**Remote control humanoid toy robot**

**Who and why**
- Children from about six years want a robot figure that moves around, reacts and can be played with by hand.
- Low-priced toy: between two workable solutions, the cheaper wins.
- Volume: 200,000 a year.

**What it must do**
- Glide, step and turn on its two feet, with the body upright.
- Glide at 0.2 m/s or more on smooth indoor floors.
- Take up poses with head, arms and hands, and keep them.
- React to a hand moved before its chest and to a pat on the head. Play sounds and light its eyes.

**Size and mass**
- About 275 mm tall to the top of the head.
- With arms down, palms in and feet level, it fits a box space 180 mm wide and 110 mm deep.
- 350 g with its battery.

**Power**
- 3.7 V supply, 2.2 W on average, one hour of play per charge.
- Full again within three hours.

**Must work with**
- Our infrared handset, 38 kHz carrier.
- Our 5 V charging lead, with a 2.5 x 0.7 mm barrel plug 9 mm long.

**Safety and abuse**
- Survives a drop of 850 mm.
- EN 71 and EN IEC 62115. The battery can be reached only with a tool.
- No wire shows outside, in any pose.
- A foot that is held must not overheat its drive.

**Appearance**
- White body with metallic blue trim.

**Maker**
- A plastic toy moulder with a hand assembly line.
- Side-moving tool cores are affordable on a few small parts only.
- The line works with one screwdriver size.

## Design

## What the brief loads

My parts sum comes to about 383 g, so I size for that and not for 350 g. The weight is 0.383 × 9.81 = 3.8 N. A drop from 850 mm brings 0.383 × 9.81 × 0.85 = 3.2 J. An arm of about 27 g, held level with its centre 45 mm out, needs 0.027 × 9.81 × 45 = 12 mN·m.

## Stepping without balancing

1. **Each foot is a small driven cart, and the legs are passive.**
   - True walking puts the body over one foot. With the feet 60 mm apart, the hip must then hold 0.383 × 9.81 × 30 = 113 mN·m, and at least four joints need power.
   - One driven base under both feet is cheapest, but it cannot step.
   - Two carts need two motors. Together they glide, in alternate pulses they step, and in opposite directions they turn.

2. **Each leg is a parallelogram.**
   - A foot fixed to a plain swinging leg would tip by the stride angle. At 14° that lifts one end of a 46.5 mm wheelbase by 11 mm.
   - A rod inside the 50 mm thigh keeps the lower leg upright, so shin and foot can be one shell with no ankle joint.
   - The feet pass each other by 2 × 50 × sin 14° = 24 mm. The body rises 1.5 mm in mid-step.

3. **A rocker ties the legs together.**
   - Without it both thighs could lean the same way and the body would run forward or back over the feet.
   - The rocker pivots in the pelvis. Its 5 mm balls run in slots in the thighs, 13.5 mm from the hip axis.
   - Play of 0.1 mm each at ball, pins and hip gives 0.3 / 13.5 rad, or 1.3° of thigh each way.

## A drive that fits a calf and a foot

4. **A 130-size motor stands upright in each calf.** A motor in the torso would need a shaft through two moving joints. A crown gear turns the drive through 90°, and three spur stages run down to the heel axle.

5. **The ratio is 56.4:1 in four stages.**
   - 10,500 rpm / 56.4 = 186 rpm. On 24 mm wheels that is 0.23 m/s.
   - Three equal stages would need 38-tooth wheels. Round one of those, the gear case would hang about 0.5 mm above the floor. With 30 teeth it clears by 2.5 mm.
   - Wheel torque is 0.7 × 56.4 × 0.7 = 28 mN·m rated, and 43 mN·m at the 0.68 A current limit.
   - With a quarter of the weight on each foot's driven wheels and friction of 0.8, the tyres slip at 3.8 / 4 × 0.8 × 12 = 9 mN·m. The motor therefore does not stall on a free floor. If a wheel is held, the controller stops that motor after 0.5 s.
   - Gears run on 2 mm steel pins in greased acetal. Ball bearings would add cost that these loads don't need.

## Joints that a child sets

6. **Head, arms and hands are posed by hand.** Powering three joints in each arm with the same motor would add 6 × 16.9 = 101 g.

| Joint | Range | What holds it |
|---|---|---|
| Shoulder swing | all round, 15° clicks | acetal strip on a 24-tooth wheel, estimated 45 mN·m against 12 needed |
| Shoulder lift | −4 to 102° | silicone washer |
| Elbow | 5 to 67° | silicone washer |
| Wrist | all round | silicone washer |
| Thumb | 4 to 62° | two O-rings |
| Neck | ±30°, with stops | rubber pad |

The washers are 2 mm thick and sit in gaps of 1.65 mm. The mouldings set the squeeze, not the screw.

## Wires through moving legs

7. **The hip is a hollow trunnion, 16 mm across.** Each motor's two leads run along its bore and leave through an opening in its front, which also passes their plug. They continue inside thigh and knee. Five leads pass through the 11.2 mm bore of the neck. The arms carry none.

## Senses and power in the torso

8. **The chest has two infrared emitters with one 38 kHz receiver between them, 11 mm apart.** A black shroud gives each its own room, so that light reaches the receiver only from outside. The same receiver hears the handset. A copper foil under the crown feels a pat.

9. **One 0.6 Ah pouch cell lies in the back under a screwed cover.**
   - 0.6 × 3.7 = 2.2 Wh, which is the hour asked for with nothing to spare.
   - Peak current is 2 × 0.68 for the motors, 0.46 for the speaker and 0.08 for the rest: 1.9 A.
   - The charger gives 0.28 A, watches the cell's temperature, and the drives stay off on the cable.
   - The chest button disables both motor bridges directly, whatever the controller does.

## Making

- **Shells (ABS, moulded):** limbs split sideways; head, torso and shoulders split fore and aft. Every half then pulls straight. Walls are mostly 1.5 mm, with 2.0 in the chest and 1.9 in the head. Pivot bores lie along the pull or in the parting plane, so they need no slides.
- **Blue trim (ABS, moulded and painted):** separate pieces, so white shells need no paint. The model names only a blue; the paint must be specified as metallic.
- **Gears, gear cases, wheels, rollers, rods, rocker, shoulder hubs, detent strips (acetal, moulded):** these slide, mesh or flex.
- **Visor and eye rings (PC, moulded); tyres (TPE, moulded).**
- **Slides:** only neck and shoulder hub have them.
- **Axles:** headed from wire, and knurled where wheels and final gear are pressed on.
- **Boards:** FR4, etched and reflowed.
- **Bought:** motors, cell, speaker, pins, washers, O-rings and 48 screws, all 2.3 mm with the same cross recess, so one screwdriver drives them.

## Assembly and service

1. Press the pinions on the motors. Load pins, motor, gears and axle into each gear case, close it, and press on the wheels with their tyres.
2. Close each thigh round its rod and the motor's leads. Lay thigh, drive and roller into the inner lower leg and close it.
3. Build the hands and upper arms, then forearms, then whole arms.
4. Fit visor, eye rings and eye board into the face, and speaker and foil into the rear head. Close the head on the neck.
5. Pass the motor plugs through the trunnions and close the pelvis on the rocker. Push on the legs, screw them at the hips, and glue the thigh plates over those screws.
6. Fit the cell, its cover and the detent strips into the back. Fit button, shroud and main board into the chest.
7. Lay legs, head and arms into the chest, plug in the leads with the cell last, and close the back with three screws.

Cell and main board can be reached from behind. The leg screws face the other leg, and the hip screws lie under glued plates, so a failed drive means breaking a plate loose. I accept that at this price.

## Check against the brief

| Target | Verdict |
|---|---|
| About 275 mm tall | Met: 275 in full stride, 276 with feet level |
| 180 × 110 mm space | Met: about 162 × 92 |
| 350 g | **Missed:** about 383 g by estimate |
| Glide at 0.2 m/s | Not shown: 0.23 needs 3.7 V at the motor, but shunt and bridge take some of it and the cell sags. Speed on a nearly empty cell must be worked out, then tested; a lower gear ratio would raise it |
| Stepping, body upright | To be tested. Out of the full stride the leading foot needs an estimated 0.26 N and its tyres give about 0.28 N, with the joints greased |
| Poses keep | To be tested |
| Gesture, touch, sound, eyes | Provided; range to be tested |
| One hour at 2.2 W | Not shown: the cell has no reserve, and gives less at this rate and with age. A larger cell and pocket, or a lower draw, must be worked out before release, then tested |
| Charge within three hours | To be tested: 0.6 / 0.28 = 2.1 h, plus the final taper |
| Handset and charging plug | Plug met: 2.5 × 0.7 socket, mouth about 1 mm behind the skin and 7.5 mm deep, so the 9 mm plug reaches the bottom with about 0.5 mm of its barrel outside the skin. Handset: the 38 kHz receiver fits its carrier; its code must be asked of the buyer |
| 850 mm drop, toy standards | To be tested |
| Battery behind a tool, no wire outside | Met: five screws hold back and cell cover; all leads run inside neck, hip, thigh and knee |
| Held foot | Current limit and 0.5 s cut-off; heating to be tested |
| Low price | Not costed: parts, tools and assembly must be priced for 200,000 a year |

The 33 g too many must come out of the ABS shells by thinner walls before I release the shell tools, the feet last, and not in the sunk panels of chest, face and shoulders, where the 2.0, 1.9 and 1.8 mm are already down to 1.1, 1.2 and 1.0. That costs strength in the drop and, in the feet, grip; whether it yields all 33 g must still be worked out. The model doesn't have this change yet: its shell walls are still mostly 1.5 mm.

The thin spot is grip at full stride. It follows from wheel position, knee height and stride length, and a shorter stride is the first remedy. The 0.02 N to spare is under a tenth, on estimates, so this must be settled before release. There are no encoders, so moves are timed and will drift on uneven floors.

design.py (build123d, millimetres) builds the pieces and their assembly, and ends with product, the parts list, where each made piece names the folder of its shop programs. Part 1 of 3:

FILE: design.py
import math
from bisect import bisect
from functools import cache
from itertools import accumulate

from build123d import *


SIDE, FRONT = Plane.YZ, Plane.XZ  # parting planes: the limbs open sideways, head, torso and shoulders fore and aft
OUTER, INNER = 1, -1  # halves of a left limb
FORE, AFT = 1, -1  # halves of head, torso and shoulder
WALL = 1.5
DRAFT, WINDOW_DRAFT = 0.8, 3.2
BEVEL = (1.3, 0.65)  # of the steps in the skin: along it, and down
FAR = 45  # a height that is clear of every shell

STRIDE = 14
RIGHT_POSE = dict(swing=-23, lift=45, elbow=60, wrist=49, thumb=4)
LEFT_POSE = dict(swing=23, lift=23, elbow=65, wrist=-3, thumb=30)

# Screw joints: a post's tip sits in the socket of a well
SCREW_D, SCREW_HEAD, SCREW_PITCH = 2.3, 4.4, 1.0
PILOT_D, CLEAR_D = 1.95, 2.6
POST_D, WELL_D, WELL_BOSS_D = 4.8, 4.8, 7.2
SOCKET_DEEP, WELL_FLOOR, LEAD_IN = 1.4, 3.0, 0.4
DOWEL_D, DOWEL_L, DOWEL_STALK, DOWEL_BOSS = 1.8, 2, 3, 4  # rim pins that clock the halves and keep the seam flush
PIVOT_BORE = 7.7  # knee, elbow and shoulder turn on their screw bosses

# Head, about its centre
HEAD_Z, HEAD_R = 250.4, 24.2
HEAD_DEEP = {FORE: 24.6, AFT: 27.8}
HEAD_FULL = {FORE: 2.2, AFT: 2.05}
FACE_SUNK, FACE_WALL = 0.7, 1.9
FACE_LINE = [(0, 10.3), (5, 11), (10, 13.2), (13.3, 15), (14.8, 13.8), (13.6, 11.4), (15.4, 7.5), (17, 0), (15.4, -7.5), (13.2, -11), (14.2, -13.2), (12.4, -14.2), (10, -12.6), (6, -15), (0, -16.2)]
VISOR_LINE = [(14.2, 8.4), (16.2, 0)]
VISOR_FLANGE = [(0, 9.5), (17.2, 9.5), (17.2, -9.5), (4.6, -9.5), (4.6, -14.6), (0, -14.6)]  # it also backs the mouth
MOUTH_LINE = [(0, -11.4), (2.4, -11), (3.2, -11.8), (2.2, -13), (0, -13.4)]
EYE_X, EYE_D, PUPIL_D = 8.7, 11.6, 8.2
EYE_WEB, EYE_FACE, EYE_FOOT, EYE_LAMPS = 1.2, 1.05, 12.8, 4  # the pupil's two webs, the ring over them, the light guide's end and its lamps
EAR_X, EAR_R, EAR_ROOT, EAR_PEG = 25.5, 9.4, (16.5, 17), 9
EAR_CAP, DOME_LAND = (16.6, 16.6, 3.4), 0.6  # length, width, height
HORN = [(8, 18.5, 24.6, 5), (17, 19.4, 23.9, 3), (19.4, 19.8, 23.5, 2.2), (20.2, 20.7, 22.6, 1.2)]  # z, x from, x to, half depth
HEAD_SCREWS = [(-15, 12.5), (15, 12.5)]
HEAD_DOWELS = [(-14.4, -15.2), (14.4, -15.2)]
HEAD_FLOOR, HEAD_DECK = -22.3, -20
SOUND_RINGS, SOUND_HOLE = [(0, 1), (5, 6), (10, 10)], 2.1  # radius and count
SPEAKER_Y = 19.3
EYE_BOARD_Y, EYE_BOARD_T, EYE_BOARD_SCREWS = -11, 1, [(-8, -12.4), (8, -12.4)]
EYE_BOARD_LINE = [(0, 6), (14, 6), (15, 4), (15, -6), (10.6, -15.2), (0, -15.2)]
NECK_D = 19.5
NECK_JOURNAL, NECK_FLATS, NECK_BORE, NECK_FLANGE = 15.6, 13.8, 11.2, 18.6
NECK_PAD, NECK_PAD_Z, NECK_PAD_SQUEEZE = (5, 2), 218.6, 0.4  # a rubber pad rubs on the neck's lower flange
NECK_RANGE, NECK_LUG = 30, (7, 14)  # the lug's width and reach

# Torso, heights from the floor. Rows: z, x from, x to, depth in front, depth behind, fullness
TORSO = [(161, -25.5, 25.5, 25.5, 21.5, 2.3), (166.5, -27, 27, 27.6, 23.6, 2.3), (169.5, -28.3, 28.3, 30.4, 27.8, 2.3), (173, -29.5, 29.5, 31.4, 28.6, 2.3),
         (177, -31.6, 31.6, 32, 29.2, 2.3), (181, -34, 34, 32.7, 29.9, 2.35), (186, -36, 36, 33.1, 30, 2.4), (192, -36.7, 36.7, 33.2, 29.9, 2.4),
         (198, -37.2, 37.2, 32.7, 29.3, 2.4), (205, -36.7, 36.7, 31.3, 28.3, 2.4), (212, -35.2, 35.2, 29.4, 26.6, 2.45), (218, -32.7, 32.7, 27.3, 24.2, 2.5),
         (222, -30.3, 30.3, 25.2, 21.8, 2.5), (224.5, -27, 27, 20, 16.5, 2.4), (227, -21.5, 21.5, 12, 10, 2.3), (228.7, -18, 18, 5, 5, 2.2)]
TORSO_WALL = {FORE: 2.0, AFT: 1.6}
FULLER = {FORE: -0.1, AFT: 1}
BELT = [(152, 18.6, 28.2, 26, 0), (161.6, 31, 30.8, 27.6, 2.2), (165.2, 31.6, 30.4, 26.8, 2.4), (168.4, 25, 25, 21, 3), (170, 20, 20, 16, 0)]  # z at the side, half width, front, back, sag
BELT_PANEL = [(152.4, 10.5, 6.5, 0.8), (158.4, 12, 8, 0.3)]  # raised in front: z, half width at its foot and on top, height
BELLY_STEP = 0.8
BELLY_LINES = [[(0, 179), (9, 179), (15.5, 176), (40, 184)], [(0, 177), (9, 177), (15.5, 172.6), (40, 179.5)]]
BIB_LINE, BIB_SUNK = [(0, 196.5), (11, 196.5), (13.8, 205), (16, 224.6), (0, 224.6)], 0.9
DECK_Z, DECK_T, COLLAR = 223, 1.6, (11.5, 17.5)  # the neck's deck, and the collar's half width at deck and top
BUTTON_Z, BUTTON_D, BUTTON_Y, BUTTON_LEAN = 205.5, 11.6, -31, 13
BUTTON_PLAY, SWITCH_TRAVEL = 0.3, 0.25  # the button is free of the switch at rest
SEAT_Y = -26.6  # where button and shroud bear on the inside of the chest
SENSOR_Z, SENSOR_PITCH, SENSOR_D = 187.7, 11, 8.2
HOODS = (6.7, 5.8)  # over the seat: the receiver's and the emitters' hoods end flush with the chest
RECEIVER_WELL = (7, -3, 6.5)  # its width, and from where to where over the lens
SOCKET_Z, SOCKET_HOLE = 172.4, 4.4
SOCKET, SOCKET_NOSE, SOCKET_BORE = (6.4, 6.5, 6), (4, 2.2), (2.7, 7.5)  # on the board, its mouth 1 behind the skin: a 2.5 x 0.7 barrel plug 9 long goes home
TORSO_SCREWS = [(-18.7, 217), (18.7, 217), (0, 157.6)]
TORSO_DOWELS = [(-33.1, 190), (33.1, 190)]
BOARD_Y, BOARD_T, BOARD_Z = -20.4, 1.6, 195  # face, thickness and the height that its outline is measured from
BOARD_LINE = [(0, 20), (14, 20), (21, 16.2), (21, -14.5), (19.8, -17), (13, -27), (0, -27)]
BOARD_SCREWS = [(-17, 199), (17, 199), (8.6, 172)]  # the third takes the push of the charging plug
PLUGS = {"left motor": (16, 181.4), "cell": (4.4, 181.4), "right motor": (-16, 181.4), "head": (-12.5, 207.4)}  # JST PH sockets
PLUG_PITCH, EYE_PLUG, WIRE_D, CELL_WIRE_D = 2, (0, -6.4), 0.8, 1.2  # AWG 28 and 24
CELL, CELL_Y, CELL_Z, TAPE_T = (42, 25, 6), 21, 188.5, 1  # 602540 pouch
CELL_SWELL, CELL_PLAY, CELL_BEDS = 0.6, 0.6, (7, 5)  # room under its cover and round it, count and pitch of the ribs that it lies on
CELL_COVER, CELL_SCREWS = (46, 24, 1.2), [(-25, -6.5), (25, 6.5)]  # about the cell's middle
WAIST_NECK, WAIST_HOOK, WAIST_WALL = (8.6, 12), 11.5, 2.2  # half sizes of the pelvis's neck, its hooks' reach and thickness

# Pelvis. Rows: z, y from, y to, half width twice, fullness
PELVIS = [(128.8, -9, 6, 10, 10, 2.6), (130.2, -15, 12, 12.8, 12.8, 2.6), (133, -20, 17, 15.6, 15.6, 2.6), (138, -24.6, 22, 17.8, 17.8, 2.6),
          (144, -27, 24.8, 18.8, 18.8, 2.6), (151.8, -28.2, 26, 19.2, 19.2, 2.6)]
PELVIS_PANEL, PELVIS_STEP = (9, 13), 0.9  # the raised middle's half width below and above
PELVIS_SCREWS = [(-19.5, 147.2), (6.5, 135.6)]
STUB_D, STUB_ROOT, STUB_FILLET, HIP_PLAY = 16, 20, 1, 0.2  # the hip's hollow trunnion, where it has that size, and the blend at its root
STUB_NOSE, STUB_SHOULDER, STUB_END, HIP_COLLAR = 4.8, 34.6, 36.5, 19.2
STUB_GATE, STUB_GATE_X = 7, 23.2  # an opening in its front passes the motor's leads with their JST PH plug (5.8 x 4.5)
CRANK, ROD_PIN_D, ROD_ROOT_D, ROD_EYE_D, ROD_BAR = (13.5, 1.5), 5.6, 7, 8.8, 4.8  # the rod's eyes from hip and knee
ROD_FROM, ROD_TO, ROD_PLAY = -6.5, -0.6, 0.2
ROD_PATH = [(0, 0), (-2.4, -7.8), (-7, -18), (-7, -33), (-3, -42), (0, -50)]
ROD_GUIDES = (3.1, 9.25, -24)  # two ribs in the thigh keep the rod in line until its eyes are on their pins: y of each, and z
ROCKER_LEVER, ROCKER_DIP = 13.5, 20  # it crosses ahead of the hips, and turns about the line that points at their axis
ROCKER_REACH, ROCKER_BALL, ROCKER_T, ROCKER_PLAY = 22.5, 5, 4, 0.2
ROCKER_LINE = [(0, 4.4), (3, 4.4), (8, 3.9), (15, 2.7), (19, 1.6), (22, 1.3)]  # a quarter of its outline
ROCKER_PIN, ROCKER_PIN_TOP, ROCKER_HUB, ROCKER_CORE = 4.4, 5.2, (6.6, 2.7), 2
ROCKER_SWING, ROCKER_HOOD = 6.2, (15.7, 0.22)  # half length of its channel; the face of the lobe that covers it, and its slope

# Legs
LEG_X, HIP_Y, KNEE_Z, THIGH_L = 30, -2.5, 94, 50
HIP_Z = KNEE_Z + THIGH_L * math.cos(math.radians(STRIDE))
# Thigh, about the hip. Rows: z, y from, y to, outer height, inner height, fullness
THIGH = [(-45.66, -21, 11.5, 14.4, 17.2, 4), (-35, -20.3, 12.8, 14.3, 16.8, 3.7), (-24, -19.4, 14.7, 13.8, 16.3, 3.5), (-15, -18.7, 16.5, 13.1, 15.8, 3.3),
         (-10, -18.4, 17.1, 12.6, 13.2, 3.2), (-4, -18, 17.5, 12, 11, 3.1), (2, -17.3, 17.3, 11.1, 10.4, 3), (8, -14.5, 15, 9.2, 8.9, 2.7),
         (12, -10.5, 11, 6.6, 6.3, 2.5), (14.5, -5, 5.5, 3.2, 3.2, 2.3)]
TONGUE, TONGUE_HALF = [(-15.5, 12), (-15.5, -5.5), (-4, -8.2), (5, -6.8), (8, -1), (7, 12)], 9  # about the knee
THIGH_HEEL = [(4, -1), (7.5, 6.5), (16, 18), (25, 18), (25, -1)]  # cut away over the shin's lug
THIGH_SCREWS = [(-7.5, -21.5), (-3, -11.8)]  # under the plate
THIGH_DOWELS = [(0, 11.8), (-17.6, -36)]
PLATE_LINE = [(0, 8), (5.5, 7), (8, 1), (7.4, -7), (6.8, -13), (10, -18), (11.6, -23), (9, -27), (4.5, -25.6), (0, -25)]
PLATE_Y, PLATE_T, PLATE_PEGS = -1.5, 3.2, [(-1.5, -18), (7, -22.5)]
# Lower leg: y from the knee, z from the floor. A last column tilts the row up toward the back
SHIN = [(33, -8, 25, 11.5, 10.5, 3), (35, -10.5, 29, 15.8, 14.5, 3), (39, -11.5, 31.4, 18.2, 17, 3), (45, -12, 32.2, 18.6, 17.6, 3), (53, -12.5, 31.8, 17.6, 17.8, 3),
        (61, -13.2, 30.8, 16, 17.8, 3), (70, -14.6, 27.6, 14.4, 17.7, 3), (78, -16.5, 21.8, 13.8, 17.5, 3.2), (85, -18.6, 14.5, 14, 17.4, 3.5),
        (90, -20.2, 10.5, 14.4, 17.4, 3.8), (93.4, -20.2, 9.5, 14.4, 17.4, 3.8)]
FOOT = [(-1, -36, 37, 24, 15.5, 3, 0), (3, -40.8, 40.6, 26, 17.6, 3, 0), (9, -45.6, 42.6, 26.6, 18.6, 3, 0), (15, -46, 42.8, 25.4, 18.6, 3, 0),
        (20, -44.4, 41.8, 23.6, 18, 3, 0), (24, -42.6, 39.5, 21.8, 17.2, 3, 0.005), (27, -41.4, 30, 20.2, 16.4, 3, 0.02), (29.5, -40.4, 12, 18, 15.2, 2.9, 0.04),
        (31, -39.4, -3, 15, 13.4, 2.7, 0.085), (31.7, -38, -9, 11.5, 11, 2.5, 0.13)]
LEG_FULLER = {OUTER: (-0.2, 1), INNER: (0, 0.3)}  # at toe and heel
SOLE_Z, CAP_PROUD, CAP_BEVEL = 2, 1.7, 1.2
TOE_CAP = [(-70, -20), (1, -20), (-3, 9), (-14, 20.6), (-70, 23)]
HEEL_CAP = [(18, -20), (66, -20), (66, 23.4), (31, 19.6), (21, 9)]
ANKLE_NECK = [(22, -15, 30.4, 10.4, 10.4, 3.6), (34, -14.2, 30.2, 9.6, 9.6, 3.6), (42, -13.6, 29, 9.2, 9.2, 3.6), (46, -11, 27, 8, 8, 3.6)]
KNEE_LUG, LUG_HALF = [(5, 78), (14.5, 79), (19.6, 86), (21, 97), (16.6, 101.6), (5, 93.5)], {OUTER: 9.5, INNER: 10.5}
KNEE_MOUTH = [(-17.8, -5.4), (8.2, -5.4), (11.8, 6), (11.8, 16), (-17.8, 16)]  # the tongue's room, about the knee; its slanted back spares the lug's wall
DISC_D, KNEE_DISC, ANKLE_DISC, ANKLE = 21, {OUTER: 16, INNER: 18.5}, {OUTER: 26.8, INNER: 22}, (21.6, 30.6)
RING_D, RING_BORE, RING_T, RING_SUNK = 17.4, 11.6, 1.2, 0.4
SPLASH = [(10.6, 69), (8.4, 71.2), (6, 69), (3, 65.6), (-2, 66), (-5.6, 68.6), (-9, 67.6), (-9.2, 63), (-6.4, 60.6), (-1, 61), (3.6, 61.4), (4.2, 55.4), (-1, 51.8),
          (-5.6, 51), (-7.6, 48), (-5.8, 45), (-2, 45.6), (2, 48.8), (5.8, 47.8), (6.4, 42.6), (8.6, 39.6), (11.4, 40.8), (11.6, 44.4), (10.6, 49), (14, 54), (21, 58),
          (24.6, 62), (23.2, 65.8), (20, 65), (16, 59.6), (11.4, 57), (8.4, 58), (8.8, 63)]
TOE_DOME, TOE_DOME_Y = (22.6, 17, 5.4), -26.2
LEG_SCREWS = [(-40.4, 14), (-6, 41), (-6, 10.5), (38.5, 18.5), ANKLE]

# Foot drive, in the lower leg's frame
WHEEL_D, RIM_D, RIM_RIDGE, WHEEL_W, WHEEL_FROM = 24, 20, 0.3, 5, 7.5
AXLE, ROLLER, ROLLER_W = (23, WHEEL_D / 2), (-23.5, WHEEL_D / 2), 10
MODULE, PINION_Z, CROWN_Z, GEAR_Z, FINAL_Z, SHIFT, BACKLASH = 0.5, 10, 24, 28, 30, 0.3, 0.1
RATIO = CROWN_Z * GEAR_Z ** 2 * FINAL_Z / PINION_Z ** 4
GEAR_STEP, FINAL_STEP = MODULE * (PINION_Z + GEAR_Z) / 2, MODULE * (PINION_Z + FINAL_Z) / 2
THIRD = (AXLE[0] - 0.8 * FINAL_STEP, AXLE[1] + 0.6 * FINAL_STEP)
SECOND = (THIRD[0] - 0.6 * GEAR_STEP, THIRD[1] + 0.8 * GEAR_STEP)
CROWN = (SECOND[0], SECOND[1] + GEAR_STEP)
GEAR_W, GEAR_LONG, SECOND_X, THIRD_X = 1.8, 4.8, 4.7, 2.4  # wheel and whole length of a double gear, and where its back lies
PIN_D, PIN_L, LONG_PIN_L, RUN_BORE, PRESS_BORE, AXLE_L = 2, 12, 14, 2.15, 1.95, 25
GEAR_PINS = [(CROWN, LONG_PIN_L), (SECOND, LONG_PIN_L), (THIRD, PIN_L)]  # each stands 2.2 deep or more in the case
PIN_BOSS, AXLE_BOSS = 3.7, 4.2  # the next gear's teeth pass a pin's boss
MOTOR_D, MOTOR_FLATS, MOTOR_L, MOTOR_SHAFT, MOTOR_BOSS = 20.1, 15.1, 25, 9, 6.1  # size 130
MOTOR_HUB, MOTOR_HUB_FLAT, MOTOR_HUB_L = 9.9, 8.9, 2.3  # the rear bearing of a size 130
MOTOR_Z, MOTOR_TAB, PINION_FROM = CROWN[1] + 4 + MOTOR_SHAFT, 6.6, 4.4
CASE_HALF, CASE_WALL = 6.4, 1.1
CASE_SCREWS, CASE_PEGS, CASE_PEG = [(4.6, 12.6), (18.6, 41.6)], [(5.2, 21.2), (CROWN[0], 62)], (4.4, 12)

# Arms. Shoulder frame: X out along the swing axis
SHOULDER, SHOULDER_RISE, LIFT = (32.3, 0, 212), 20, (13.8, -2)
COVER = [(0.4, -13.3, 12.8, 14.4, 14.4, 2.4), (3, -14.3, 13.3, 15.9, 15.9, 2.4), (8, -15.8, 13.5, 17, 17, 2.4), (14, -16.3, 13.7, 17.4, 17.4, 2.4),
         (19.5, -14.3, 13.9, 17, 17, 2.4), (23, -11.4, 13.7, 15.9, 15.9, 2.4), (26, -7.6, 11.2, 13.4, 13.4, 2.4), (27.8, -4, 8.2, 10.8, 10.8, 2.4)]  # X, Z from, Z to, half depth
COVER_WALL, COVER_SUNK, COVER_SLOT, ARCH_TOP = 1.8, 0.8, 7.9, 9
COVER_DOWELS = [(6, 10.2)]
COVER_PANEL = [(5, 20), (5, -8), (17, -8.5), (20.5, -2), (20.5, 20)]
HUB_JOURNAL, HUB_SQUARE, HUB_FLANGE, HUB_BORE = 13, 9, 13, 6
DETENT_D, DETENT_TEETH, DETENT_DEEP, DETENT_X, DETENT_PHASE = 18, 24, 0.7, (-6.6, -2.3), -5
STRIP_ROOT, STRIP_W, STRIP_T, STRIP_Y, STRIP_POST, STRIP_PRELOAD = -20.5, 6, 1.4, 9.9, 5, 0.3
WASHER, WASHER_SEAT = (8, 12, 2), 1.65  # silicone friction washer, and the gap that squeezes it
UPPER_L, FOREARM_L = 32, 38
LIFT_RANGE, ELBOW_RANGE, THUMB_RANGE = (-4, 102), (5, 67), (4, 62)  # each ends where the shells meet
STEM = [(-18, -7.2, 7.2, 7.2, 7.2, 3.4), (-9, -7.2, 7.2, 7.4, 7.4, 3.4), (0, -7.2, 7.2, 9.3, 9.3, 3.4), (4.5, -7, 7, 8.1, 8.1, 3.2), (7.5, -5.8, 5.8, 5.4, 5.4, 2.8), (9.1, -3.4, 3.4, 2.6, 2.6, 2.4)]
CUFF = [(-25.6, -11.8, 11.8, 10.4, 10.4, 3, -0.25), (-21, -12.4, 12.4, 11, 11, 3, -0.1), (-16.4, -12.6, 12.6, 11.2, 11.2, 3, 0), (-15.4, -11.8, 11.8, 10.5, 10.5, 3, 0)]
LIFT_HUB, ELBOW_BARREL, ELBOW_HALF, ELBOW_DISC = (12, 7.6), 18.6, 6, (16.4, 11)
UPPER_SCREWS, FOREARM_SCREWS = [(0, -19.6)], [(0, -29.4)]
UPPER_DOWELS, HAND_DOWELS = [(-9.7, -19.6), (9.7, -19.6)], [(8, -12.4)]
FOREARM = [(-FOREARM_L, -10.4, 10.4, 9, 8.6, 2.6, 0), (-34.4, -11.4, 11.4, 9.8, 9.2, 2.6, 0), (-29, -12, 12, 10.2, 9.6, 2.7, 0), (-20, -12.4, 12.4, 10.3, 10, 2.8, 0.12),
           (-10.2, -12.1, 11.8, 10.2, 10.2, 3.2, 0.47)]
FOREARM_BAND, FOREARM_CAP, FOREARM_CAP_Z = (-33.6, -29.2), (15, 10.4, 3.4), -20
WRIST_D, WRIST_FLANGE, WRIST_COLLAR, WRIST_BORE = 8, 9.8, 11.4, 5.2
HAND = [(-19, -12.8, 12.8, 6.4, 2.6, 3.8), (-14, -13.3, 13.3, 8.2, 4.4, 3.6), (-9, -13.3, 13.3, 9.4, 9, 3.6), (-5, -13, 13, 10.2, 10.4, 3.4), (-0.4, -11.6, 11.6, 10, 9.2, 3)]
HAND_SLANT, HAND_KINK, HAND_SCREWS = 0.26, -2, [(0.6, -12.4)]  # the seam leans out from the wrist to the knuckles
KNUCKLE, FINGER_WAY, FINGER_W, FINGER_T, FINGER_PITCH = (4, -28), (-0.97, -0.25), 6.7, 4.6, 6
FINGERS, FINGER_TIP, FINGER_STAGGER = [18, 19, 18.6, 17.6], 15, 0.15  # from the knuckle, index first
THUMB_AT, THUMB_W = (-7.4, -6), 6.2
THUMB_PIN, THUMB_PIN_END, THUMB_HUB, THUMB_CORD = 3, 4.5, 2.5, 1  # an O-ring on each pin gives the friction
THUMB = [(0, 0, 2.2, 5.8), (-5, 0.2, 2.3, 5.9), (-9.5, 1.3, 2.5, 6), (-13.3, 2.8, 3.3, 6.2), (-16, 2.6, 2.4, 5.6), (-18.6, 1.7, 2.7, 6.1), (-21.4, -0.2, 2.1, 5.2), (-22.8, -1.4, 0.9, 2.6)]  # x, z, half thickness, width
THUMB_SLOT = (-15, -2.1)

# Loudspeaker and tactile switch, as sold
SPEAKER_D = 28  # outside diameter
SPEAKER_H = 5  # depth over all
SPEAKER_RIM = 2  # width of the gasket on the rim
SPEAKER_RIM_H = 0.6  # gasket thickness
SPEAKER_TRAY = 2.6  # basket depth, rim to floor
SPEAKER_FLOOR = 22  # diameter of the basket's floor
SPEAKER_CUP = 13.5  # magnet cup diameter
SPEAKER_VENT = 2.2  # vents in the floor
SWITCH_W = 6  # body, both ways
SWITCH_H = 5  # height of the button's top over the board
SWITCH_HB = 3.5  # height of the body over the board
SWITCH_BUTTON = 3.5  # button diameter
SWITCH_PY = 4.5  # terminals apart
SWITCH_LEG = 0.7  # terminal width
SWITCH_SPAN = 9  # width over the terminals


# ---------------------------------------------------------------- forms that the shells share
def tan(degrees):
    return math.tan(math.radians(degrees))


def both(line, about=0):
    """A symmetric outline from its half, which starts and ends on the middle."""
    return [(about + u, v) for u, v in line + [(-u, v) for u, v in line[-2:0:-1]]]


def pin(at, spot, w0, w1, d, draft=0):
    """A round pin square to the plane, d across at height w0 and growing toward w1 by the draft."""
    base = Plane(at.from_local_coords((*spot, w0)), x_dir=at.x_dir, z_dir=at.z_dir * (w1 - w0))
    long = abs(w1 - w0)
    return Solid.make_cone(d / 2, d / 2 + long * tan(draft), long, base) if draft else Solid.make_cylinder(d / 2, long, base)


def outline(at, points, w, inset, r):
    """A closed outline at height w (or draped, if w is a function of the spot), moved in by inset: corners of radius r, or one spline if r is None."""
    p = [Vector(q) for q in points]
    p = p if sum(a.cross(b).Z for a, b in zip(p, p[1:] + p[:1])) > 0 else p[::-1]
    corners = []
    for a, b, c in zip(p[-1:] + p[:-1], p, p[1:] + p[:1]):
        come, go = (b - a).normalized(), (c - b).normalized()
        bend = math.atan2(come.cross(go).Z, come.dot(go))
        inward = Vector(0, 0, 1).cross(come + go).normalized()
        tip = b + inward * (inset / math.cos(bend / 2))
        tip += Vector(0, 0, w(tip) if callable(w) else w)
        if r is None or abs(bend) > 1e-6:
            hand = math.copysign(1, bend)
            most = 0.45 * min((b - a).length, (c - b).length) / max(math.tan(abs(bend) / 2), 1e-6)
            round_ = max(min(r, most) - hand * inset, 0.15) if r else 0
            leg = round_ * math.tan(abs(bend) / 2)
            corners.append([at.from_local_coords(q) for q in (tip - come * leg, tip + inward * hand * round_ * (1 / math.cos(bend / 2) - 1), tip + go * leg)])
    if r is None:
        return Wire([Edge.make_spline([c[1] for c in corners], periodic=True, parameters=list(range(len(corners) + 1)))])
    edges = []
    for c, d in zip(corners, corners[1:] + corners[:1]):
        edges += [Edge.make_three_point_arc(*c)] if r else []
        edges.append(Edge.make_line(c[2], d[0]))
    return Wire(edges)


def prism(at, points, w0, w1, draft=DRAFT, inset=0, r=0):
    """An outline raised from height w0 to w1, narrowing on the way by the draft."""
    foot = outline(at, points, w0, inset, r)
    if not draft:
        return Solid.extrude(Face(foot), at.z_dir * (w1 - w0))
    return Solid.make_loft([foot, outline(at, points, w1, inset + abs(w1 - w0) * tan(draft), r)], ruled=True)


def box(u0, u1, v0, v1):
    return [(u0, v0), (u1, v0), (u1, v1), (u0, v1)]


def beyond(at, side, w=0):
    """All that lies past the parting plane, seen from the half on that side."""
    return prism(at, box(-90, 90, -90, 300), w * side, -60 * side, 0)


def fullness(n):
    """How far a curve's handles reach for a section of fullness n: 2 is an ellipse, 5 nearly square."""
    return (8 * 2 ** (-1 / n) - 4) / 3


def section(place, u0, u1, h, n0, n1, lean, past):
    """Half a section from u0 over the crown h to u1. Its sides lean in for draft, and start past the parting."""
    half, k0, k1 = (u1 - u0) / 2, fullness(n0), fullness(n1)
    lean = min(lean, 0.12 * half / h)
    poles = [(u0 - lean * past, -past), (u0 + lean * k0 * h, k0 * h), (u0 + half * (1 - k0) + lean * h, h),
             (u1 - half * (1 - k1) - lean * h, h), (u1 - lean * k1 * h, k1 * h), (u1 + lean * past, -past)]
    poles = [place(u, w) for u, w in poles]
    return Wire([Edge.make_bspline(poles, [0, 0, 0, 0, 0.5, 0.5, 1, 1, 1, 1], 3), Edge.make_line(poles[-1], poles[0])])


def spaced(rows, count):
    """Rows at even steps, on curves that pass through the given ones and never overshoot them."""
    steps = [math.hypot(b[0] - a[0], max(abs(v - u) for u, v in zip(a[1:4], b[1:4]))) for a, b in zip(rows, rows[1:])]
    rates = [[(v - u) / h for u, v in zip(a, b)] for a, b, h in zip(rows, rows[1:], steps)]
    slopes = [rates[0], *([2 * p * q / (p + q) if p * q > 0 else 0 for p, q in zip(a, b)] for a, b in zip(rates, rates[1:])), rates[-1]]
    run, out = [0, *accumulate(steps)], []
    for i in range(count):
        s = run[-1] * i / (count - 1)
        k = min(bisect(run, s), len(steps)) - 1
        t, h = (s - run[k]) / steps[k], steps[k]
        out.append([(1 + 2 * t) * (1 - t) ** 2 * a + t * (1 - t) ** 2 * h * p + t * t * (3 - 2 * t) * b + t * t * (t - 1) * h * q
                    for a, b, p, q in zip(rows[k], rows[k + 1], slopes[k], slopes[k + 1])])
    return out


def moved_in(rows, inset):
    """The rows of the surface that lies inset inside; outside if it is negative."""
    fine, reach, way = spaced(rows, 400), abs(inset), math.copysign(1, inset)
    first, last = rows[0][0] + max(inset, 0), rows[-1][0] - max(inset, 0)
    out = []
    for row in [[first, *min(fine, key=lambda r: abs(r[0] - first))[1:]], *(r for r in fine[::8] if first + 0.1 < r[0] < last - 0.1), [last, *min(fine, key=lambda r: abs(r[0] - last))[1:]]]:
        near = [(r, math.sqrt(reach ** 2 - (r[0] - row[0]) ** 2)) for r in fine if abs(r[0] - row[0]) < reach] or [(row, reach)]
        sizes = [way * sign * min(way * sign * r[i] - d for r, d in near) for i, sign in ((1, -1), (2, 1), (3, 1))]
        out.append([row[0], *sizes[:2], max(sizes[2], 0.6), *row[4:]])
    return out


def body(at, rows, side, inset=0, fuller=(0, 0), across=False, slant=0, count=22, past=0.6):
    """Half a smooth solid through rows, on that side of the plane, up its second axis (across: along its first)."""
    rows = [(*r[:3], r[3 if side > 0 else 4], r[5], r[6] if len(r) > 6 else 0) for r in rows]
    rows = spaced(moved_in(rows, inset) if inset else rows, count)
    wires = []
    for k, (s, u0, u1, h, n, rise) in enumerate(rows):
        a, b = rows[max(k - 1, 0)], rows[min(k + 1, count - 1)]
        steep = min(math.hypot(1, max(abs(b[1] - a[1]), abs(b[2] - a[2])) / (b[0] - a[0])), 4)
        tilt = tan(DRAFT) * (1 - 2 * k / (count - 1))

        def place(u, w):
            v = s + tilt * w + rise * (u - u0)
            return at.from_local_coords((*((v, u) if across else (u, v)), side * w + slant * (HAND_KINK - s)))

        wires.append(section(place, u0, u1, h, n + fuller[0], n + fuller[1], tan(1.5) * steep, past + 0.2 * inset))
    return Solid.make_loft(wires)


def turned(points, origin, axis, radial):
    """A solid of revolution from a half outline of (radius, height)."""
    origin, axis, radial = Vector(origin), Vector(axis), Vector(radial)
    return Solid.revolve(Face(Wire.make_polygon([origin + radial * r + axis * h for r, h in points])), 360, Axis(origin, axis))


def barrel(at, side, spot, d, high, inset=0, edge=0.8):
    """A round boss on the parting plane with a broken edge, d across at its face."""
    r, h, edge = d / 2 - inset, high - inset, max(edge - 0.6 * inset, 0.1)
    foot = -0.45 - 0.2 * inset
    return turned([(0, foot), (r + (h - foot) * tan(DRAFT), foot), (r + edge * tan(DRAFT), h - edge), (r - edge, h), (0, h)], at.from_local_coords(spot), at.z_dir * side, at.y_dir)


def ceiling(room, at, side, spot):
    """Height of the inside of a shell over a spot."""
    ray = Axis(at.from_local_coords(spot), at.z_dir * side)
    return max(side * at.to_local_coords(point).Z for point, _ in room.find_intersection_points(ray))


def lips(form, skin, wall):
    """The edges of form in which a wall meets the skin."""
    surfaces = wall.shell(), skin.faces().sort_by(SortBy.AREA)[-1]
    return [e for e in form.edges() if all(s.distance_to(e @ 0.4) < 0.001 for s in surfaces)]


def sunk(form, skin, floor, within):
    """The form with its skin sunk to the floor within an outline, and the step bevelled."""
    form = form.cut(within.cut(floor))
    edges = lips(form, skin, within)
    return form.chamfer(*BEVEL, edges, next(f for f in form.faces() if all(e in f.edges() for e in edges)))


def peg(at, side, spot, w0, w1, d, lead=LEAD_IN):
    """A round spigot from height w0 to its chamfered tip at w1."""
    back = w1 - math.copysign(lead, w1 - w0)
    return turned([(0, w0), (d / 2, w0), (d / 2, back), (d / 2 - lead, w1), (0, w1)], at.from_local_coords(spot), at.z_dir * side, at.y_dir)


def mouthed(at, side, spot, w0, w1, d, lead=LEAD_IN, past=0.1):
    """A hole from its chamfered mouth at height w0 to w1; past: how far it is cleared in front of the mouth."""
    way = math.copysign(1, w1 - w0)
    steps = [(0, w0 - way * past), (d / 2 + lead, w0 - way * past), (d / 2 + lead, w0), (d / 2, w0 + way * lead), (d / 2, w1), (0, w1)]
    return turned(steps, at.from_local_coords(spot), at.z_dir * side, at.y_dir)


def hollow(at, side, room, posts=(), wells=(), dowels=(), ribs=(), ways=(), bores=(), parting=None):
    """Makes a half shell of the solid in the open builder: its room, ribs and screw bosses, the ways through its rim, and bores through ribs too.
    The half with the posts has the rim pins, the half with the wells their holes."""
    stems = [pin(at, s, -side * 3, side * FAR, d, DRAFT) for spots, d in ((posts, POST_D - 0.06), (wells, WELL_BOSS_D - 0.08), (dowels, DOWEL_STALK if posts else DOWEL_BOSS)) for s in spots]
    void = room.fuse(*ways) if ways else room
    add(void.cut(*stems, *ribs) if stems or ribs else void, mode=Mode.SUBTRACT)
    add([parting or beyond(at, side), *bores], mode=Mode.SUBTRACT)
    if posts:
        add([*(peg(at, side, s, 1.2, -SOCKET_DEEP, POST_D - 0.2, 0.3) for s in posts), *(peg(at, side, s, 1, -DOWEL_L, DOWEL_D) for s in dowels)])
        add([pilot(at, side, s, -SOCKET_DEEP, min(ceiling(room, at, side, s) - 0.9, 15)) for s in posts], mode=Mode.SUBTRACT)
    if wells:
        add([*(well(at, side, s) for s in wells), *(mouthed(at, side, s, 0, DOWEL_L + 0.5, DOWEL_D + 0.1, 0.3, 1) for s in dowels)], mode=Mode.SUBTRACT)


def pilot(at, side, spot, mouth, floor):
    """The hole of a thread-forming screw, with a lead-in."""
    r = PILOT_D / 2
    return turned([(0, mouth - 0.1), (r + 0.35, mouth - 0.1), (r, mouth + 0.3), (r - (floor - mouth) * tan(0.6), floor), (0, floor)], at.from_local_coords(spot), at.z_dir * side, at.y_dir)


def well(at, side, spot, meet=0):
    """Socket for the post, clearance hole, and the well of the screw's head."""
    steps = [(0, -3), (POST_D / 2 + LEAD_IN, -3), (POST_D / 2 + LEAD_IN, 0), (POST_D / 2, LEAD_IN), (POST_D / 2, SOCKET_DEEP), (CLEAR_D / 2, SOCKET_DEEP), (CLEAR_D / 2, WELL_FLOOR), (WELL_D / 2, WELL_FLOOR),
             (WELL_D / 2 + FAR * tan(DRAFT), FAR), (0, FAR)]
    return turned(steps, at.from_local_coords((*spot, meet)), at.z_dir * side, at.y_dir)


def rod(a, b, d):
    """A cylinder from point to point."""
    a, b = Vector(a), Vector(b)
    return Solid.make_cylinder(d / 2, (b - a).length, Plane(a, z_dir=b - a))


def bore(a, b, d, up):
    """The same, lying in a parting plane, with its seam on the side away from up."""
    a, b = Vector(a), Vector(b)
    return Solid.make_cylinder(d / 2, (b - a).length, Plane(a, x_dir=-Vector(up), z_dir=b - a))


def rib(at, side, points, start=-3, r=0):
    """A rib or block that stands on the shell's inside and ends at height start."""
    return prism(at, points, side * start, side * FAR, -0.6, r=r)


def tube(at, side, spot, w0, w1, d, hole):
    """A round sleeve that thickens from w0 to w1."""
    lean = abs(w1 - w0) * tan(0.6)
    return turned([(hole / 2, w0), (d / 2, w0), (d / 2 + lean, w1), (hole / 2 - lean, w1)], at.from_local_coords(spot), at.z_dir * side, at.y_dir)


# ---------------------------------------------------------------- outer forms; with an inset, what lies that far inside
@cache
def skull(side, inset=0):
    r, deep, k, past = HEAD_R - inset, HEAD_DEEP[side] - inset, fullness(HEAD_FULL[side]), 0.6 + 0.2 * inset
    poles = [Vector(0, -side * w, -u) for u, w in ((r + past * tan(2), -past), (r - k * deep * tan(2), k * deep), (k * r, deep), (0, deep))]
    middle = Vector(0, side * past, 0)
    return Solid.revolve(Face(Wire([Edge.make_bezier(*poles), Edge.make_line(poles[3], middle), Edge.make_line(middle, poles[0])])), 360, Axis.Y)


@cache
def head_form(side, inset=0):
    x, r = EAR_ROOT
    ears = [turned([(0, x - 3), (r - 1.6 * inset, x - 3), (r - 1.6 * inset - 0.6, x), (EAR_R - 0.5 * inset, EAR_X - inset - 0.3), (0, EAR_X - inset)], (0, 0, 0), (way, 0, 0), (0, side, 0)) for way in (-1, 1)]
    seat = [bore((0, 0, HEAD_FLOOR - 1), (0, 0, HEAD_DECK + 6), NECK_FLANGE + 1 + 2 * (FACE_WALL - inset), (0, -side, 0))] if inset else []
    return skull(side, inset).fuse(*ears, *seat).cut(slope(FRONT, side, HEAD_FLOOR + (HEAD_DECK - HEAD_FLOOR) * inset / FACE_WALL, -1))


def slope(at, side, v, way):
    """All that lies above (way 1) or below (-1) the level v, whose face has draft."""
    return prism(at, box(-95, 95, *sorted((v - way * 3 * tan(-DRAFT), v + way * 60))), -3 * side, FAR * side, -DRAFT)


def shoulder_frame(way=1):
    return Pos(way * SHOULDER[0], *SHOULDER[1:]) * Rot(0, -way * SHOULDER_RISE, 0)


def belt(side, inset):
    wires = []
    for k, (z, half, front, back, sag) in enumerate(BELT):
        high, level = (front if side == FORE else back) - inset, z + inset * (1, 0.45, -0.3, -1, -1)[k]

        def place(u, w):
            return FRONT.from_local_coords((u, level + (tan(DRAFT) * w if k < 2 else 0) - sag * (w > high - 0.01), side * w))

        wide, n = half - inset * (0.5, 1, 1, 0.5, 0.5)[k], 2.6 if k == 0 else TORSO[0][5] + FULLER[side] * 0.7
        wires.append(section(place, -wide, wide, high, n, n, tan(2.5), 0.9 + 0.2 * inset))
    return Solid.make_loft(wires, ruled=True)


@cache
def trunk(side, inset=0, belly=0):
    """The torso's loft; belly draws its lower rows in, behind the steps."""
    rows = [(z, u0 + d, u1 - d, f - d, b - d, n) for z, u0, u1, f, b, n in TORSO for d in [belly * min(max((187 - z) / 7, 0), 1)]]
    return body(FRONT, rows, side, inset, fuller=(FULLER[side],) * 2, count=34)


@cache
def torso_form(side, inset=0):
    if inset:
        form = trunk(side, inset, 2 * BELLY_STEP)
    else:
        form = trunk(side)
        for k, line in enumerate(BELLY_LINES):
            below = prism(FRONT, both([*line, (40, 150 - k), (0, 150 - k)]), -2 * side, FAR * side, -DRAFT, r=3)
            form = sunk(form, trunk(side, BELLY_STEP * k), trunk(side, BELLY_STEP * (k + 1)), below)
        if side == FORE:
            form = sunk(form, trunk(side), trunk(side, BIB_SUNK), prism(FRONT, both(BIB_LINE), 12, 40, -DRAFT, r=5))
    flats = [shoulder_frame(way) * prism(FRONT, box(*sorted((-way * min(inset, 1.8), way * 20)), -22, 30), -2 * side, FAR * side, -DRAFT) for way in (-1, 1)]
    deck = DECK_Z - DECK_T * inset / TORSO_WALL[side]
    collar = prism(FRONT, both([(0, deck), (COLLAR[0] + 0.8 * inset, deck), (COLLAR[1] + 0.8 * inset + 3, deck + 10), (0, deck + 10)]), 0, FAR * side, -DRAFT, r=2.5)
    return form.fuse(belt(side, min(inset, WALL + 0.2 * (inset - WALL)))).cut(*flats, collar.moved(Pos(0, 2 * side, 0)))


@cache
def pelvis_form(side, inset=0):
    if inset:
        return body(SIDE, pelvis_cheeks(), side, inset, count=16)
    (z0, *_), (z1, *_) = PELVIS[0], PELVIS[-1]
    cheek = prism(FRONT, [(side * x, z) for x, z in ((PELVIS_PANEL[0], z0 - 1), (PELVIS_PANEL[1], z1 + 1), (30, z1 + 1), (30, z0 - 1))], -FAR, FAR, 0)
    core = [(z - 0.5 * (z == z0) + 0.5 * (z == z1), *rest) for z, *rest in pelvis_cheeks()]
    return body(SIDE, PELVIS, side, count=16).cut(cheek.cut(body(SIDE, core, side, count=16, past=0.9)))


def pelvis_cheeks():
    return [(z, y0 + PELVIS_STEP, y1 - PELVIS_STEP, a - PELVIS_STEP, b - PELVIS_STEP, n) for z, y0, y1, a, b, n in PELVIS]


def at_knee(points):
    return [(y, z - THIGH_L) for y, z in points]


@cache
def thigh_loft(side, inset=0):
    return body(SIDE, THIGH, side, inset, count=26)


@cache
def thigh_form(side, inset=0):
    scoop = pin(SIDE, (0, -THIGH_L), side * (TONGUE_HALF - inset), side * FAR, DISC_D + 1 + 2 * inset, DRAFT)
    heel = prism(SIDE, at_knee(THIGH_HEEL), -2 * side, FAR * side, -DRAFT, -inset)
    tongue = prism(SIDE, at_knee(TONGUE), -side * (0.4 + 0.2 * inset), side * (TONGUE_HALF - inset), inset=inset, r=3)
    return thigh_loft(side, inset).cut(scoop, heel).fuse(tongue)


@cache
def foot_form(side, inset=0):
    caps = [prism(SIDE, line, -2 * side, 30 * side, 2, 1.3 * inset, r=14) for line in (TOE_CAP, HEEL_CAP)]
    wide = body(SIDE, [(FOOT[0][0] - 0.6, *FOOT[0][1:]), *FOOT[1:7]], side, inset - CAP_PROUD, LEG_FULLER[side], count=12, past=1.5)
    bumpers = [b if inset else b.chamfer(CAP_BEVEL, None, lips(b, wide, cap)) for cap in caps for b in [wide & cap]]
    return body(SIDE, FOOT, side, inset, LEG_FULLER[side], count=26).fuse(*bumpers).cut(slope(SIDE, side, SOLE_Z + inset, -1))


@cache
def shin_loft(side, inset=0):
    return body(SIDE, SHIN, side, inset, LEG_FULLER[side], past=0.75)


@cache
def leg_form(side, inset=0):
    lug = prism(SIDE, KNEE_LUG, -side * (0.3 + 0.2 * inset), side * (LUG_HALF[side] - inset), inset=inset, r=4)
    discs = barrel(SIDE, side, (0, KNEE_Z), DISC_D, KNEE_DISC[side], inset), barrel(SIDE, side, ANKLE, DISC_D, ANKLE_DISC[side], inset, 1.5)
    return shin_loft(side, inset).fuse(body(SIDE, ANKLE_NECK, side, inset, count=8, past=1)).fuse(foot_form(side, inset)).fuse(lug, *discs)


@cache
def cover_form(side, inset=0):
    return body(FRONT, COVER, side, inset, fuller=(1.6, 0), across=True, count=16)


@cache
def upper_arm_form(side, inset=0):
    scoop = pin(SIDE, (0, -UPPER_L), side * (ELBOW_HALF - inset), side * FAR, ELBOW_DISC[0] + 0.8 + 2 * inset, DRAFT)
    cuff = body(SIDE, CUFF, side, inset, count=10, past=0.9).cut(scoop)
    stem = [(STEM[0][0] - 2 * inset, *STEM[0][1:]), *STEM[1:]]
    return cuff.fuse(body(SIDE, stem, side, inset, count=18), barrel(SIDE, side, (0, -UPPER_L), ELBOW_BARREL, ELBOW_HALF, inset, 0.3))


@cache
def forearm_loft(side, inset=0):
    return body(SIDE, FOREARM, side, inset, count=12)


@cache
def forearm_form(side, inset=0):
    throat = [prism(SIDE, box(-2.4, 5.6, -11, -2), -0.5 * side, (10.25 - inset) * side, r=1)] if inset else []
    return forearm_loft(side, inset).fuse(barrel(SIDE, side, (0, 0), *ELBOW_DISC, inset), *throat)


@cache
def hand_form(side, inset=0):
    return body(SIDE, HAND, side, inset, slant=HAND_SLANT, count=14, past=1.2)


def hand_seam(z):
    return HAND_SLANT * max(HAND_KINK - z, 0)


def oval(x, y, z, way, wide, thick):
    """A finger's full section, square to its way in the XZ plane."""
    at, k = Plane((x, y, z), x_dir=(0, 1, 0), z_dir=(way[0], 0, way[1])), fullness(2.9)
    poles = [(1, 0), (1, k), (k, 1), (-k, 1), (-1, k), (-1, -k), (-k, -1), (k, -1), (1, -k), (1, 0)]
    return Wire([Edge.make_bspline([at.from_local_coords((u * wide / 2, v * thick / 2)) for u, v in poles], [0] * 4 + [1, 1, 2, 2, 3, 3] + [4] * 4, 3)])

def finger_line():
    """Middle line of the fingers: root, knuckle, and where the tips begin."""
    root = HAND[0][0] + 0.7
    return [(hand_seam(root) + FINGER_T / 2 + 0.5, root), KNUCKLE, (KNUCKLE[0] + FINGER_WAY[0] * FINGER_TIP, KNUCKLE[1] + FINGER_WAY[1] * FINGER_TIP)]


def finger(k):
    y, long, drop = (k - 1.5) * FINGER_PITCH, FINGERS[k], FINGER_STAGGER * (k % 2)
    root, (x, z), _ = finger_line()
    mitre = (Vector(x - root[0], z - root[1]).normalized() + Vector(FINGER_WAY)).normalized()
    wires = [oval(root[0], y, root[1] + drop, (0, -1), FINGER_W, FINGER_T), oval(x, y, z - drop, tuple(mitre), FINGER_W, FINGER_T * 1.15)]
    for along, wide, thick in ((0.45 * long, 0.97, 0.95), (0.53 * long, 1.04, 1.04), (FINGER_TIP, 0.97, 0.97), (long - 0.6, 0.84, 0.56), (long, 0.5, 0.3)):
        wires.append(oval(x + FINGER_WAY[0] * along, y, z - drop + FINGER_WAY[1] * along, FINGER_WAY, FINGER_W * wide, FINGER_T * thick))
    return Solid.make_loft(wires, ruled=True)


def thumb_form():
    rows = spaced(THUMB, 19)
    ways = [Vector(b[0] - a[0], b[1] - a[1]).normalized() for a, b in zip(rows[:1] * 2 + rows[:-2], rows[2:] + rows[-1:] * 2)]
    return Solid.make_loft([oval(x, 0, z, tuple(way), wide, 2 * t) for (x, z, t, wide), way in zip(rows, ways)])


def dome(long, wide, high, inset=0):
    """A low dome on the XY plane, with an upright land at its rim."""
    r, rise = wide / 2, high - DOME_LAND
    ball = (r * r + rise * rise) / (2 * rise)
    cap = Solid.make_sphere(ball - inset, Plane((0, 0, high - ball), x_dir=(0, 0, -1), z_dir=(1, 0, 0))) & pin(Plane.XY, (0, 0), -0.2 * inset, FAR, wide - 2 * inset)
    return cap.transform_geometry(Matrix([[1, 0, 0, 0], [0, long / wide, 0, 0], [0, 0, 1, 0], [0, 0, 0, 1]])) if long != wide else cap


# ---------------------------------------------------------------- where the links stand
def arm_frames(way, swing, lift, elbow, wrist, thumb):
    """Shoulder, upper arm, forearm, hand and thumb of the left (way 1) or right (-1) arm."""
    shoulder = shoulder_frame(way) * Rot(-swing, 0, 0)
    upper = shoulder * Pos(way * LIFT[0], 0, LIFT[1]) * Rot(0, -way * lift, 0)
    forearm = upper * Pos(0, 0, -UPPER_L) * Rot(-elbow, 0, 0)
    hand = forearm * Pos(0, 0, -FOREARM_L) * Rot(0, 0, way * wrist)
    return shoulder, upper, forearm, hand, hand * Pos(way * hand_seam(THUMB_AT[1]), *THUMB_AT) * Rot(0, -way * thumb, 0)


def leg_frames(way):
    return Pos(way * LEG_X, HIP_Y, HIP_Z) * Rot(way * STRIDE, 0, 0), Pos(way * LEG_X, HIP_Y + way * THIGH_L * math.sin(math.radians(STRIDE)), 0)


# ---------------------------------------------------------------- head
def neck_waist(z0, z1, play, up=(0, 1, 0)):
    """The neck's upper groove, whose flats key the head."""
    return bore((0, 0, z0), (0, 0, z1), NECK_JOURNAL + play, up) & prism(Plane.XY, box(-(NECK_FLATS + play) / 2, (NECK_FLATS + play) / 2, -20, 20), z0 - 1, z1 + 1, 0)


def head_ways(side):
    up = (0, -side, 0)
    return [neck_waist(HEAD_FLOOR - 2, HEAD_DECK + 1, 0.2, up), *(bore((way * 21, 0, 0), (way * 26, 0, 0), EAR_PEG + 0.1, up) for way in (-1, 1))]


def horns(side):
    return [Solid.make_loft([section(lambda u, w: FRONT.from_local_coords((way * u, z - 0.03 * w, side * w)), x0, x1, deep, 4, 4, tan(2), 0.3) for z, x0, x1, deep in HORN], ruled=True) for way in (-1, 1)]


def sound_holes():
    return [(r * math.sin(2 * math.pi * k / n), r * math.cos(2 * math.pi * k / n)) for r, n in SOUND_RINGS for k in range(n)]


def visor_line(w0, w1, inset):
    """The visor's outline: level above and below, bowed at the sides."""
    (x, z), (bow, _) = VISOR_LINE
    wires = []
    for w, d in ((w0, inset), (w1, inset + (w1 - w0) * tan(0.6))):
        p = [FRONT.from_local_coords((u, v, w)) for u, v in ((x - d, z - d), (bow - d, 0), (x - d, d - z), (d - x, d - z), (d - bow, 0), (d - x, z - d))]
        wires.append(Wire([Edge.make_three_point_arc(*p[:3]), Edge.make_line(p[2], p[3]), Edge.make_three_point_arc(*p[3:]), Edge.make_line(p[5], p[0])]))
    return Solid.make_loft(wires, ruled=True)


def helmet_opening():
    floor, skin = (lambda s: ceiling(skull(FORE, FACE_SUNK + 0.2), FRONT, FORE, s)), (lambda s: ceiling(skull(FORE, -0.2), FRONT, FORE, s))
    return Solid.make_loft([outline(FRONT, both(FACE_LINE), w, inset, None) for w, inset in ((6, 0.5), (floor, 0.3), (skin, -0.8), (28, -1))], ruled=True)


@cache
def make_face_shell():
    with BuildPart() as face:
        add([head_form(FORE), *horns(FORE)])
        add(helmet_opening().cut(skull(FORE, FACE_SUNK)), mode=Mode.SUBTRACT)
        posts = [pin(FRONT, s, -EYE_BOARD_Y, 30, POST_D, DRAFT) for s in EYE_BOARD_SCREWS]
        hollow(FRONT, FORE, head_form(FORE, FACE_WALL), posts=HEAD_SCREWS, dowels=HEAD_DOWELS, ribs=posts, ways=head_ways(FORE))
        add(visor_line(12, 28, 0), mode=Mode.SUBTRACT)
        add(prism(FRONT, both(MOUTH_LINE), 14, 28, 0, r=None), mode=Mode.SUBTRACT)
        add([pilot(FRONT, FORE, s, -EYE_BOARD_Y, 6.6 - EYE_BOARD_Y) for s in EYE_BOARD_SCREWS], mode=Mode.SUBTRACT)
    return face.part


@cache
def make_rear_head():
    r = SPEAKER_D / 2
    with BuildPart() as rear:
        add([head_form(AFT), *horns(AFT)])
        seat = turned([(r + 0.15, SPEAKER_Y - 2), (r + 1.9, SPEAKER_Y - 2), (r + 2.1, 30), (r - 1.9, 30), (r - 1.7, SPEAKER_Y), (r + 0.1, SPEAKER_Y)], (0, 0, 0), (0, 1, 0), (0, 0, 1))
        hollow(FRONT, AFT, head_form(AFT, FACE_WALL), wells=HEAD_SCREWS, dowels=HEAD_DOWELS, ribs=[seat], ways=head_ways(AFT))
        add([pin(FRONT, s, -SPEAKER_Y - 1, -30, SOUND_HOLE) for s in sound_holes()], mode=Mode.SUBTRACT)
    return rear.part


def eye_ring(x, play):
    """The ring's tube, which thins toward the lamps."""
    return tube(FRONT, FORE, (x, 0), EYE_FOOT, 26, EYE_D - 0.2 + play, PUPIL_D + 0.2 - play)


def eye_webs(x, play):
    """Two webs behind the ring's face hold the pupil."""
    return prism(FRONT, box(x - (EYE_WEB + play) / 2, x + (EYE_WEB + play) / 2, -9, 9), 10, 26, 0.6, -0.1) & skull(FORE, FACE_SUNK + EYE_FACE + 0.1 - play / 2)


def eye_lamps(x):
    r = (EYE_D + PUPIL_D) / 4
    return [(x + r * math.cos(a), r * math.sin(a)) for k in range(EYE_LAMPS) for a in [2 * math.pi * (k + 0.5) / EYE_LAMPS]]


@cache
def make_visor():
    with BuildPart() as visor:
        add(visor_line(11, 28, 0.09) & skull(FORE, FACE_SUNK + 0.1))
        add(prism(FRONT, both(VISOR_FLANGE), 5, 28, 0, r=3) & skull(FORE, FACE_WALL + 0.06))  # flange behind the face
        add([skull(FORE, FACE_WALL + 1.5), beyond(FRONT, FORE, 12)], mode=Mode.SUBTRACT)
        for x in (-EYE_X, EYE_X):
            add(eye_ring(x, 0.2).cut(eye_webs(x, 0)), mode=Mode.SUBTRACT)
    return visor.part


@cache
def make_eye_ring():
    """A light guide of milky, tinted PC: it stands over four lamps, mixes their light on its way, and shows a full ring."""
    with BuildPart() as ring:
        add(eye_ring(EYE_X, 0) & skull(FORE, FACE_SUNK))
        add(eye_webs(EYE_X, 0.2), mode=Mode.SUBTRACT)
    return ring.part


def cap(size, peg, long, hole=0, ridge=0):
    """A hollow dome with a peg that is glued into the shell."""
    with BuildPart() as piece:
        add(dome(*size))
        if ridge:
            add(dome(*size, -0.3) & prism(Plane.XY, box(-ridge / 2, ridge / 2, -20, 20), 0, 9, 3))
        add(dome(*size, 1.2), mode=Mode.SUBTRACT)
        add(tube(Plane.XY, 1, (0, 0), -long, size[2] - 1.2, peg - 0.06, hole) if hole else pin(Plane.XY, (0, 0), -long, size[2] - 0.6, peg - 0.08, DRAFT))
        chamfer(piece.faces().sort_by(Axis.Z)[0].outer_wire().edges(), 0.3)
    return piece.part


@cache
def make_ear_cap():
    return cap(EAR_CAP, EAR_PEG, 2.4, EAR_PEG - 2.4)


@cache
def make_neck():
    """Origin on the torso's deck."""
    floor, deck, under = HEAD_Z + HEAD_FLOOR - DECK_Z - 0.1, HEAD_Z + HEAD_DECK - DECK_Z + 0.25, -DECK_T - 0.3
    with BuildPart() as neck:
        with BuildSketch(Plane.XZ):  # the rings thin toward their rims, for draft
            r, journal = NECK_FLANGE / 2, NECK_JOURNAL / 2
            Polygon((0, under - 1.8), (r, under - 1.4), (r, under - 0.06), (journal, under), (journal, 0.06), (NECK_D / 2, 0.14), (NECK_D / 2, floor - 0.05), (0, floor + 0.2), align=None)
            Polygon((0, deck - 0.25), (r, deck + 0.05), (r, deck + 1.3), (0, deck + 1.7), align=None)
        revolve(axis=Axis.Z)
        add(neck_waist(floor - 1, deck + 0.5, 0))
        add(prism(Plane.XY, box(-NECK_LUG[0] / 2, NECK_LUG[0] / 2, 7, NECK_LUG[1]), under - 1.35, under - 0.1, 0))  # stop lug
        add(pin(Plane.XY, (0, 0), deck + 2, under - 2, NECK_BORE, DRAFT), mode=Mode.SUBTRACT)
    return neck.part


def board(line, thick, holes):
    with BuildPart() as plate:
        with BuildSketch():
            Polygon(*line, align=None)
            with Locations(*holes):
                Circle(CLEAR_D / 2, mode=Mode.SUBTRACT)
        extrude(amount=thick)
    return plate.part


def make_eye_board():
    return board(both(EYE_BOARD_LINE), EYE_BOARD_T, EYE_BOARD_SCREWS)


def make_touch_foil():
    with BuildPart() as foil:
        add(skull(AFT, FACE_WALL + 0.05) & prism(Plane.XY, box(-7, 7, 2, 11), 12, 30, 0))
        add(skull(AFT, FACE_WALL + 0.25), mode=Mode.SUBTRACT)
    return foil.part


# ---------------------------------------------------------------- torso
SOCKET_Y = BOARD_Y - SOCKET[2] - 0.2  # the floor of its pocket
CELL_COVER_Y = CELL_Y - TAPE_T - CELL[2] - CELL_SWELL
CELL_SEAT = Pos(0, CELL_COVER_Y, CELL_Z)
NECK_PAD_SEAT = NECK_FLANGE / 2 + NECK_PAD[1] - NECK_PAD_SQUEEZE


def torso_ways(side):
    up = (0, -side, 0)
    hubs = [shoulder_frame(way) * bore((-3 * way, 0, 0), (2 * way, 0, 0), HUB_JOURNAL + 0.3, up) for way in (-1, 1)]
    waist = prism(FRONT, box(-WAIST_NECK[0] - 0.85, WAIST_NECK[0] + 0.85, BELT[0][0] - 2, BELT[0][0] + WALL + 1.6), -2 * side, (WAIST_NECK[1] + 0.1) * side, WINDOW_DRAFT)
    neck = bore((0, 0, DECK_Z - 3), (0, 0, DECK_Z + 3), NECK_JOURNAL + 0.2, up) & prism(FRONT, box(-10, 10, DECK_Z - 5, DECK_Z + 1.6), -9 * side, 9 * side, WINDOW_DRAFT)
    return [neck, waist, *hubs]


def waist_web(side):
    """Ties the lowest screw boss to the floor."""
    return rib(FRONT, side, box(*((-0.6, 0.6) if side == FORE else (-2.6, 2.6)), BELT[0][0] + 1, TORSO_SCREWS[2][1] - 1), WAIST_NECK[1] + 0.3)


def socket_pocket():
    wide, high, _ = SOCKET
    return box(-wide / 2 - 0.2, wide / 2 + 0.2, SOCKET_Z - high / 2 - 0.2, SOCKET_Z + high / 2 + 0.2)


def belt_panel():
    """The raised middle of the pelvis runs on up the belt."""
    wires = []
    for (z, foot, top, high), lean in zip(BELT_PANEL, (tan(1), -tan(1))):
        skin = lambda x: ceiling(belt(FORE, 0), FRONT, FORE, (x, z + 0.2))
        half = [(0, skin(0) + high), (top, skin(top) + high), (foot + 0.3, skin(foot) - 0.4), (foot + 0.3, skin(foot) - 1)]
        p = [FRONT.from_local_coords((x, z + lean * (w - skin(0)) + 0.2, w)) for x, w in [*((-x, w) for x, w in half[:0:-1]), *half]]
        wires.append(Wire([*(Edge.make_line(p[k], p[(k + 1) % 7]) for k in (0, 1, 4, 5, 6)), Edge.make_three_point_arc(*p[2:5])]))
    return Solid.make_loft(wires, ruled=True)


def sensors():
    return [(k * SENSOR_PITCH, SENSOR_Z) for k in (-1, 0, 1)]
